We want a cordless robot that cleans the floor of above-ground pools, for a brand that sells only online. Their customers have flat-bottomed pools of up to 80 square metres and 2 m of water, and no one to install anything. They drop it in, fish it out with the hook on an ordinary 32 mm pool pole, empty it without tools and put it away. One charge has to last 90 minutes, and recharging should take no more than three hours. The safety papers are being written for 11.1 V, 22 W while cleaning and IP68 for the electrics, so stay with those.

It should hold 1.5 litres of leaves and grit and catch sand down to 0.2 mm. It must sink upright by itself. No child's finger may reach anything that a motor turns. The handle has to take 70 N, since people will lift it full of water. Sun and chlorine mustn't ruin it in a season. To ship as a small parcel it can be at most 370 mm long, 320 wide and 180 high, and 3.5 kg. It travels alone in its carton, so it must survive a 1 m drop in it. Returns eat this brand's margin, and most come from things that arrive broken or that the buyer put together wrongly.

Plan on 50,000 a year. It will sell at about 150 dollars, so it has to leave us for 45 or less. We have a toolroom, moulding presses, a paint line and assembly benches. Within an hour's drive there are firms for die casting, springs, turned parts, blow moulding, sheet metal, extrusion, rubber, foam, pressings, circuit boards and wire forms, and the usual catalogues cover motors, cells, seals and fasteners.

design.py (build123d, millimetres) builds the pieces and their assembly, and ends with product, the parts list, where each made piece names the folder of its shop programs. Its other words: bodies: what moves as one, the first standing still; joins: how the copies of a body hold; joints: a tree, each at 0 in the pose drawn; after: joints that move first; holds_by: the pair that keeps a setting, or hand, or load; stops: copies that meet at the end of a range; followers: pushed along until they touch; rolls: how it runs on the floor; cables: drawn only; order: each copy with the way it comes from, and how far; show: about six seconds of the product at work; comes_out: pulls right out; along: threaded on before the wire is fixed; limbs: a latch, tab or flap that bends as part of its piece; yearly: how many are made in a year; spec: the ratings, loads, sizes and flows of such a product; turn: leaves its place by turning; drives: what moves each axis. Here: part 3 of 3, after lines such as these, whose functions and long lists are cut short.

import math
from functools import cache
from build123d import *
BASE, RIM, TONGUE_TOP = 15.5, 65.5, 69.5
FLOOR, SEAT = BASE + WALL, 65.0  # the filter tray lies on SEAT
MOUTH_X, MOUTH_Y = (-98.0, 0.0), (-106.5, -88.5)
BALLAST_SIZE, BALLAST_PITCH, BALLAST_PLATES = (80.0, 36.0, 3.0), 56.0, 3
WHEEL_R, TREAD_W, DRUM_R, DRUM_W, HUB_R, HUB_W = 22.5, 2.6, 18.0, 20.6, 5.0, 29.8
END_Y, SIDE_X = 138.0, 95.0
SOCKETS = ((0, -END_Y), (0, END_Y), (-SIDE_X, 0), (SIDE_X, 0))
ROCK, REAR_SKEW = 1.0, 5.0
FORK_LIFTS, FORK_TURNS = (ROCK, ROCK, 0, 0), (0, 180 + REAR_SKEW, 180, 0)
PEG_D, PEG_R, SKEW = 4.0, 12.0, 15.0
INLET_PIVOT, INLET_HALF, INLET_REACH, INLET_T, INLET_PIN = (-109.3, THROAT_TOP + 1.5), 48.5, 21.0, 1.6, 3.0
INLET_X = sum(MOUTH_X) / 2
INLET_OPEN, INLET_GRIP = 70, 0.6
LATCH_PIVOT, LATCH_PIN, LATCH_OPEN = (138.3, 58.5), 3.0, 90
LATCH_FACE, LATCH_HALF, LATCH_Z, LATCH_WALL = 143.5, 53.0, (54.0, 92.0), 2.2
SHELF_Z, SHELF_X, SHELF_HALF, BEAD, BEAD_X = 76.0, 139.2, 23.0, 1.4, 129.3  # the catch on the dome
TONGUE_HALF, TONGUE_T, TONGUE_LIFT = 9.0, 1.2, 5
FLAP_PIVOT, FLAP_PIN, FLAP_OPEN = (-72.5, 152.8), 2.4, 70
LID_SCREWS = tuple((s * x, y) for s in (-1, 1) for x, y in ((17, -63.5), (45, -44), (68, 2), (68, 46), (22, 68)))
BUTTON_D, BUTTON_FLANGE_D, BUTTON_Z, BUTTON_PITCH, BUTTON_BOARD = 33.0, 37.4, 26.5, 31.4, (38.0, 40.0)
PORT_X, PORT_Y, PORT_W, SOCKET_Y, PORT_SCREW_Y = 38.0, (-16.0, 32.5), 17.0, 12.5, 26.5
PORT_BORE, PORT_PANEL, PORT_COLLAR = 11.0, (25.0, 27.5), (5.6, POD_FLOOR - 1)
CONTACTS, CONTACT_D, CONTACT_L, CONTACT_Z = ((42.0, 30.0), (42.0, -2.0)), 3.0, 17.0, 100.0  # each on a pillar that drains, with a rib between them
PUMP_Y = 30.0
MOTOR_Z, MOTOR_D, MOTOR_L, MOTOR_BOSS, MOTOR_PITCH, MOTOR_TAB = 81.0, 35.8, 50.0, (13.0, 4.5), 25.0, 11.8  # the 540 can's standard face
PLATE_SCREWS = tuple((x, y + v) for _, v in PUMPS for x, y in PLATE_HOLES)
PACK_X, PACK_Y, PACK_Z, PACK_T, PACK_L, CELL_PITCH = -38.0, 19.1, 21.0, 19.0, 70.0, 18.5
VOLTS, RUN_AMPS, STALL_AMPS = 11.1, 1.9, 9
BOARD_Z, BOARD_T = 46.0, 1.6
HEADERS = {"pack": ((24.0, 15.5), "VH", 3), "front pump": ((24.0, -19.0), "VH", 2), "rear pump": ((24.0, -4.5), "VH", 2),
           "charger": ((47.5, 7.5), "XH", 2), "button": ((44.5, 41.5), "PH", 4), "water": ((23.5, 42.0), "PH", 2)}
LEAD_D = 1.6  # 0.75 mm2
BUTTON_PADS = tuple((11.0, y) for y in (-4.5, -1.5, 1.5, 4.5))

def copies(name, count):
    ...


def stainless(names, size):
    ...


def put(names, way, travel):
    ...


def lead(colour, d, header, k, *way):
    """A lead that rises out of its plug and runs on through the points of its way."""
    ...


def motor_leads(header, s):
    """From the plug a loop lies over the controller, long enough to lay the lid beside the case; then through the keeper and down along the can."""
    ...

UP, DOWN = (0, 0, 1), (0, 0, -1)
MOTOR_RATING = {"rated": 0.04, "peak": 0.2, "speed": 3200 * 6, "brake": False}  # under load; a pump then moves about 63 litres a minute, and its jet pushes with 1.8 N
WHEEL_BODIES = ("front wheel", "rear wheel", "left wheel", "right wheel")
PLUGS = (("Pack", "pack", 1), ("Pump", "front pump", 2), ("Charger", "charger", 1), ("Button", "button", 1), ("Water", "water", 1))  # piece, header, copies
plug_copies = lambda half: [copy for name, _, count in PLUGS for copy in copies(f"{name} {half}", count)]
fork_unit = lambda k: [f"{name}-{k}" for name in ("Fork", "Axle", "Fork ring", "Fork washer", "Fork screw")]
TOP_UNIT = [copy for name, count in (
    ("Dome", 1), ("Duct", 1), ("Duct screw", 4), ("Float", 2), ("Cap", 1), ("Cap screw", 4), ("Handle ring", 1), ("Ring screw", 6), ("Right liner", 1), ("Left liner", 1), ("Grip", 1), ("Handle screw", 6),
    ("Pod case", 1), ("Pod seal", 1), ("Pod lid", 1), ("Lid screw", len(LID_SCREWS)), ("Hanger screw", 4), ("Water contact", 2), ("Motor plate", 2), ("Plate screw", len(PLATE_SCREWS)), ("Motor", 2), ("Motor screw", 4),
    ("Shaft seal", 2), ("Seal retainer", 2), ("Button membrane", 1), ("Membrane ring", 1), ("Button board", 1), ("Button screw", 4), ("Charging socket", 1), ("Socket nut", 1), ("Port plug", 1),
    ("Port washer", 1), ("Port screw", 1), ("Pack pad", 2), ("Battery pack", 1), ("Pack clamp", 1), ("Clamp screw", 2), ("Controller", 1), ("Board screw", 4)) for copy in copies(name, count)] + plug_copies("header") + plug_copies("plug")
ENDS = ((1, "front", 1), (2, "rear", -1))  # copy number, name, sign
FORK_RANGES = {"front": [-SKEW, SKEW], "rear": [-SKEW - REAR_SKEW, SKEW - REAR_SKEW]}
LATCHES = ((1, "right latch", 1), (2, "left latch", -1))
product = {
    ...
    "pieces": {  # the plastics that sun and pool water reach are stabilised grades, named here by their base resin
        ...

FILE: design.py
        "Charging socket": {"bought": "DC barrel socket, panel 5.5 x 2.1, M8, sealed IP68, 24 V 3 A", "material": "brass, nickel-plated", "finish": "nickel", "grams": 3,
                            "threads": [{"male": True, "d": 8, "pitch": 0.75, "from": [0, 0, 0], "to": [0, 0, -8]}]},
        "Socket nut": {"bought": "thin panel nut M8x0.75, hexagon 10, 2 thick, brass", "material": "brass", "finish": "nickel", "grams": 0.7, "threads": [{"male": False, "d": 8, "pitch": 0.75, "from": [0, 0, 0], "to": [0, 0, 2]}]},
        **{f"{name} {half}": {"bought": f"JST {HEADERS[header][1]} {kind}, {HEADERS[header][2]} ways", "material": "PA6", "finish": "white plastic"}
           for name, header, _ in PLUGS for half, kind in (("header", "board header"), ("plug", "crimp plug"))},
        "Fork ring": {"bought": "ORING 10x1.5", "material": "rubber EPDM", "finish": "black rubber"},
        **stainless(("Duct screw", "Handle screw", "Plate screw", "Button screw", "Port screw", "Clamp screw", "Board screw"), "TAPPING 2.9x9.5"),
        **stainless(("Lid screw", "Ring screw"), "TAPPING 2.9x13"), **stainless(("Cap screw", "Fork screw"), "TAPPING 3.5x13"), **stainless(("Ballast screw",), "TAPPING 3.5x9.5"), **stainless(("Hanger screw",), "TAPPING 3.5x19"),
        **stainless(("Motor screw",), "ISO7045 M3x5"), **stainless(("Impeller screw",), "ISO7045 M2x8"),  # both with a nylon locking patch, which their names leave out
        **stainless(("Fork washer", "Ballast washer"), "large or penny washer M4, 16 x 1.2, stainless"), **stainless(("Port washer",), "large or penny washer ISO7093 M3, 9 x 0.8, stainless"),
    },
    "bodies": {
        "tub": ["Tub-1"], "top": TOP_UNIT,
        **{f"{end} fork": fork_unit(k) for k, end, _ in ENDS},
        **{name: [f"Wheel-{k + 1}"] for k, name in enumerate(WHEEL_BODIES)},
        **{f"{end} pump": [f"Motor shaft-{k}", f"Impeller-{k}", f"Impeller screw-{k}"] for k, end, _ in ENDS},
        **{f"{end} outlet": [f"Outlet flap-{k}"] for k, end, _ in ENDS},
        **{f"{end} inlet": [f"Inlet flap-{k}"] for k, end, _ in ENDS},
        **{name: [f"Latch-{k}"] for k, name, _ in LATCHES},
    },
    "joins": [
        *[[f"Axle-{k}", f"Fork-{k}", "press"] for k in (1, 2, 3, 4)],  # knurled
        *[[f"Shaft seal-{k}", "Pod lid-1", "press"] for k in (1, 2)],  # its rubber cover is 0.2 oversize; drawn as it sits
        *[[f"Water contact-{k}", "Pod lid-1", "glue"] for k in (1, 2)],  # potted in epoxy
        ["Charging socket-1", "Pod case-1", "glue"],  # bedded in epoxy, which seals the hole and locks the nut
        *[[f"Scraper-{k}", "Tub-1", "snap"] for k in (1, 2)],
        *[[f"{name}-{k}", on, "snap"] for name, on in (("Latch", "Tub-1"), ("Inlet flap", "Tub-1"), ("Outlet flap", "Cap-1")) for k in (1, 2)],  # not rigid joins but snap bearings, in which they turn
        ["Filter mesh-1", "Filter frame-1", "overmould"],
        ["Pack pad-1", "Pod case-1", "glue"], ["Pack pad-2", "Battery pack-1", "glue"],  # self-adhesive
        *[[f"Float-{k}", "Dome-1", "press"] for k in (1, 2)],
        *[[header, "Controller-1", "solder"] for header in plug_copies("header")],
        *[[plug, header, "snap"] for plug, header in zip(plug_copies("plug"), plug_copies("header"))],
        ["Filter tray-1", "Tub-1", "rests"], ["Filter frame-1", "Filter tray-1", "rests"],  # both lift out; with the top on, its ribs press them down against the foam
    ],
    "joints": [
        *[{"name": name, "type": "hinge", "on": "tub", "moves": name, "at": [s * LATCH_PIVOT[0], 0, LATCH_PIVOT[1]], "axis": [0, s, 0], "range": [0, LATCH_OPEN], "holds_by": [f"{name} tongue", "Dome-1"]} for k, name, s in LATCHES],
        {"name": "top", "type": "slide", "on": "tub", "moves": "top", "at": [0, 0, RIM], "axis": list(UP), "range": [0, 90], "comes_out": True, "holds_by": "hand", "after": {name: LATCH_OPEN for _, name, _ in LATCHES}},
        *[{"name": f"{end} pump", "type": "hinge", "on": "top", "moves": f"{end} pump", "at": [0, -s * PUMP_Y, MOTOR_Z], "axis": list(UP)} for _, end, s in ENDS],
        *[{"name": f"{end} outlet", "type": "hinge", "on": "top", "moves": f"{end} outlet", "at": [0, s * FLAP_PIVOT[0], FLAP_PIVOT[1]], "axis": [-s, 0, 0], "range": [0, FLAP_OPEN], "holds_by": "load"} for _, end, s in ENDS],
        *[{"name": f"{end} inlet", "type": "hinge", "on": "tub", "moves": f"{end} inlet", "at": [s * INLET_X, s * INLET_PIVOT[0], INLET_PIVOT[1]], "axis": [s, 0, 0], "range": [0, INLET_OPEN], "holds_by": "load"} for _, end, s in ENDS],
        *[{"name": f"{end} fork", "type": "hinge", "on": "tub", "moves": f"{end} fork", "at": [0, -s * END_Y, SEAT], "axis": list(UP), "range": FORK_RANGES[end], "holds_by": [f"Fork ring-{k}", "Tub-1"]} for k, end, s in ENDS],
        *[{"name": name, "type": "hinge", "on": on, "moves": name, "at": [*at, WHEEL_R + lift], "axis": list(Vector(1, 0, 0).rotate(Axis.Z, turn % 180))}
          for name, on, at, lift, turn in zip(WHEEL_BODIES, ("front fork", "rear fork", "tub", "tub"), SOCKETS, FORK_LIFTS, FORK_TURNS)],
    ],
    "stops": [
        *[{"joint": f"{end} outlet", "at": at, "between": [f"Outlet flap-{k}", "Cap-1"]} for k, end, _ in ENDS for at in (0, FLAP_OPEN)],
        *[{"joint": f"{end} inlet", "at": at, "between": [f"Inlet flap-{k}", "Tub-1"]} for k, end, _ in ENDS for at in (0, INLET_OPEN)],
        *[{"joint": f"{end} fork", "at": at, "between": [f"Fork-{k}", "Tub-1"]} for k, end, _ in ENDS for at in FORK_RANGES[end]],
        *[{"joint": name, "at": LATCH_OPEN, "between": [f"Latch-{k}", "Tub-1"]} for k, name, _ in LATCHES],
        {"joint": "top", "at": 0, "between": ["Dome-1", "Tub-1"]},
    ],
    "limbs": [{"name": f"{name} tongue", "of": f"Latch-{k}", "box": [[BEAD_X - 3, -TONGUE_HALF - 1, SHELF_Z - 0.3], [LATCH_FACE - LATCH_WALL - 0.05, TONGUE_HALF + 1, SHELF_Z + BEAD + 2]],
               "at": [s * (LATCH_FACE - LATCH_WALL), 0, SHELF_Z + BEAD + TONGUE_T / 2], "axis": [0, s, 0], "range": [0, TONGUE_LIFT]} for k, name, s in LATCHES],
    "followers": [{"joint": f"{name} tongue", "between": [f"{name} tongue", "Dome-1"], "toward": -1} for _, name, _ in LATCHES],
    "drives": [{"joint": f"{end} pump", "by": [f"Motor-{k}", f"Motor shaft-{k}"], **MOTOR_RATING} for k, end, _ in ENDS],
    "rolls": {"along": [0, 1, 0], "wheels": [[name, f"Wheel-{k + 1}"] for k, name in enumerate(WHEEL_BODIES)]},
    # Rails. Pack: 11.1 V, 1.9 A running and 9 A stalled, through J1 and the slow 10 A fuse F1; its thermistor is J1's middle way.
    # Charger: 12.6 V 1.8 A, current-limited, from the socket through J2 and the switch Q3, Q4, which U2 closes only under 13 V and with the pack at 0 to 45 C;
    # meanwhile it locks the pumps out and lights the lamps. Logic: 3.3 V 30 mA from U1 (45 V), fed by pack or charger.
    # Front and rear motor, in turn: Q1 and Q2, with D1 and D2 across them, through J3 and J4 (10 A plugs, 0.75 mm2 leads).
    # Their current: shunt R1 to U2, whose comparator cuts both gates on a jam. Wall and landing: accelerometer U3. Button and lamps: J5.
    # Water contacts, which stop the pumps in air: J6, measured in pulses; a pool gives 0.3 to 7 k, a wet lid over 35 k, and the limit is 15 k.
    # The buzzer BZ1 is heard through the wall of the sealed pod, which can have no opening.
    # Each lead ends in a keyed JST plug on its header; the contacts' crimp sleeves aren't drawn
    "cables": [
        *[lead(colour, d, "pack", k, (20 + 3 * k, 10, 71 + k), (12, 3 - 2 * k, 71), (-8, -1 - 2 * k, 67 - k), (-21, -13 - k, 62 - 2 * k), (-30, -23, 60 - 3 * k), (-37, -21, 59 - 3 * k), (PACK_X, PACK_Y - PACK_L / 2, 59 - 3 * k))
          for k, (colour, d) in enumerate((("red", LEAD_D), ("white", 1.3), ("black", LEAD_D)))],
        *motor_leads("front pump", -1), *motor_leads("rear pump", 1),
        *[lead(colour, 1.3, "charger", k, (42, 5 - 2 * k, 64), (24, 5 - 2 * k, 63), (16, 4 - 2 * k, 52), (19, 4 - 2 * k, 42), (29, 10 + 3 * k, 41 + k), (PORT_X - 2.2 + 4.4 * k, SOCKET_Y, PORT_PANEL[0] + 13)) for k, colour in enumerate(("red", "black"))],
        *[lead(colour, 0.9, "button", k, (42 + k, 33 - k, 64), (34 + k, 22 - k, 68), (22, 11 - 2 * k, 75), (7, 3 - 2 * k, 64), (7, 3 - 2 * k, 42), (x, -y, BUTTON_Z + 7), (x, -y, BUTTON_Z + BOARD_T))
          for k, (colour, (x, y)) in enumerate(zip(("black", "white", "blue", "red"), BUTTON_PADS))],
        *[lead("yellow", 0.9, "water", k, (28 + 2 * k, 36, 62), (38 + 2 * k, 18, 60), (42, -8 - 4 * k, 61), (38, -16 - 3 * k, 65), (34, -8, 68), (38, y / 2 - 4, 69), (x, y - 3, 72), (x, y, 78), (x, y, CONTACT_Z - CONTACT_L))
          for k, (x, y) in enumerate(CONTACTS)],  # their loops too reach the lid beside the case
    ],
    "order": [
        *[{"group": f"motor {k}", "steps": [{"put": [f"Motor plate-{k}"]}, put([f"Motor-{k}", f"Motor shaft-{k}"], DOWN, 45), put([f"Motor screw-{2 * k - 1}", f"Motor screw-{2 * k}"], UP, 10)]} for k in (1, 2)],
        {"group": "pack", "steps": [{"put": ["Battery pack-1"]}, put("Pack pad-2", (0, 1, 0), 10)]},
        {"group": "board", "steps": [{"put": ["Controller-1"]}, put(plug_copies("header"), UP, 10)]},
        {"group": "lid", "steps": [{"put": ["Pod lid-1"]}, put(copies("Shaft seal", 2), DOWN, 20), put(copies("Seal retainer", 2), DOWN, 15), put(copies("Water contact", 2), UP, 20),
                                   put("@motor 1", DOWN, 50), put("@motor 2", DOWN, 50), put(copies("Plate screw", len(PLATE_SCREWS)), DOWN, 15)]},
        {"group": "pod", "steps": [{"put": ["Pod case-1"]}, put("Button membrane-1", UP, 80), put("Membrane ring-1", UP, 80), put("Button board-1", UP, 80), put(copies("Button screw", 4), UP, 80),
                                   put("Charging socket-1", DOWN, 30), put("Socket nut-1", UP, 70), put("Pack pad-1", UP, 80), put("@pack", UP, 80), put("Pack clamp-1", UP, 70),
                                   put(copies("Clamp screw", 2), UP, 70), put("@board", UP, 50), put(copies("Board screw", 4), UP, 60), put("Pod seal-1", UP, 10),
                                   put(plug_copies("plug"), UP, 45), put("@lid", UP, 70),  # the plugs go in while the lid still lies beside the case
                                   put(copies("Lid screw", len(LID_SCREWS)), DOWN, 20), put(copies("Impeller", 2), UP, 20), put(copies("Impeller screw", 2), UP, 12),
                                   put("Port plug-1", DOWN, 12), put("Port washer-1", DOWN, 10), put("Port screw-1", DOWN, 15)]},
        {"group": "handle", "steps": [{"put": ["Handle ring-1"]}, put("Grip-1", DOWN, 20), put(["Right liner-1", "Left liner-1"], DOWN, 20), put(copies("Handle screw", 6), DOWN, 20)]},
        {"group": "cap", "steps": [{"put": ["Cap-1"]}, *[put(f"Outlet flap-{k}", (0, -s, 0), 30) for k, _, s in ENDS], put("@handle", UP, 60), put(copies("Ring screw", 6), DOWN, 45)]},
        {"group": "top", "steps": [{"put": ["Dome-1"]}, put("Duct-1", UP, 25), put(copies("Duct screw", 4), UP, 50), put(copies("Float", 2), UP, 40), put("@cap", UP, 55), put(copies("Cap screw", 4), DOWN, 60),
                                   put("@pod", DOWN, 65), put(copies("Hanger screw", 4), DOWN, 40)]},
        *[{"group": f"wheel {k}", "steps": [{"put": [f"Fork-{k}"]}, put(f"Wheel-{k}", DOWN, 35), put(f"Axle-{k}", Vector(-1, 0, 0).rotate(Axis.Z, turn), 40)]} for k, turn in enumerate(FORK_TURNS, 1)],
        {"group": "fine filter", "steps": [{"put": ["Filter mesh-1"]}, put("Filter frame-1", UP, 12), put("Filter foam-1", DOWN, 12)]},
        {"put": ["Tub-1"]},
        *[put(f"@wheel {k}", DOWN, 65) for k in (1, 2, 3, 4)],
        put(copies("Fork ring", 4), UP, 10), put(copies("Fork washer", 4), UP, 10), put(copies("Fork screw", 4), UP, 15), put(copies("Scraper", 2), DOWN, 12), put(copies("Inlet flap", 2), UP, 40),
        *[put([f"Ballast-{2 * k + 1}", f"Ballast-{2 * k + 2}"], UP, 60) for k in range(BALLAST_PLATES)], put(copies("Ballast washer", 4), UP, 55), put(copies("Ballast screw", 4), UP, 60),
        put("Filter tray-1", UP, 20), put("@fine filter", UP, 20), put("@top", UP, 70),
        *[{**put(f"Latch-{k}", (s * 0.87, 0, -0.5), 15), "turn": {"at": [s * LATCH_PIVOT[0], 0, LATCH_PIVOT[1]], "axis": [0, s, 0], "angle": 30}} for k, _, s in LATCHES],
    ],
    "show": [
        {"move": {"front pump": 720, "front outlet": 60, "front inlet": 55, "rear inlet": 55}, "seconds": 0.6},
        {"move": {"front pump": 4320, "roll": 300}, "seconds": 2, "steady": True},
        {"move": {"front outlet": 0, "front inlet": 0, "rear inlet": 0}, "seconds": 0.5},
        {"move": {"rear pump": 720, "rear outlet": 60, "front inlet": 55, "rear inlet": 55}, "seconds": 0.5},
        {"move": {"rear pump": 4320, "roll": 0}, "seconds": 2, "steady": True},
        {"move": {"rear outlet": 0, "front inlet": 0, "rear inlet": 0}, "seconds": 0.5},
        {"move": {"right latch": LATCH_OPEN, "left latch": LATCH_OPEN, "front fork": SKEW, "rear fork": -SKEW - REAR_SKEW}, "seconds": 0.6},
        {"move": {"top": 80}, "seconds": 0.9},
    ],
    "spec": {"grams": 3000, "volts": VOLTS, "watts": 22, "ip": 68, "run_hours": 1.5,
             "loads": [{"on": "Grip-1", "newtons": 70, "way": list(UP)}],  # lifted from the pool, full of water
             "flows": [{"of": "water", "bar": 0.05, "in": [s * INLET_X, s * sum(MOUTH_Y) / 2, BASE + 2], "out": [0, -s * 100, 128], "open": {f"{end} inlet": 55, f"{end} outlet": 60}} for _, end, s in ENDS]},
}
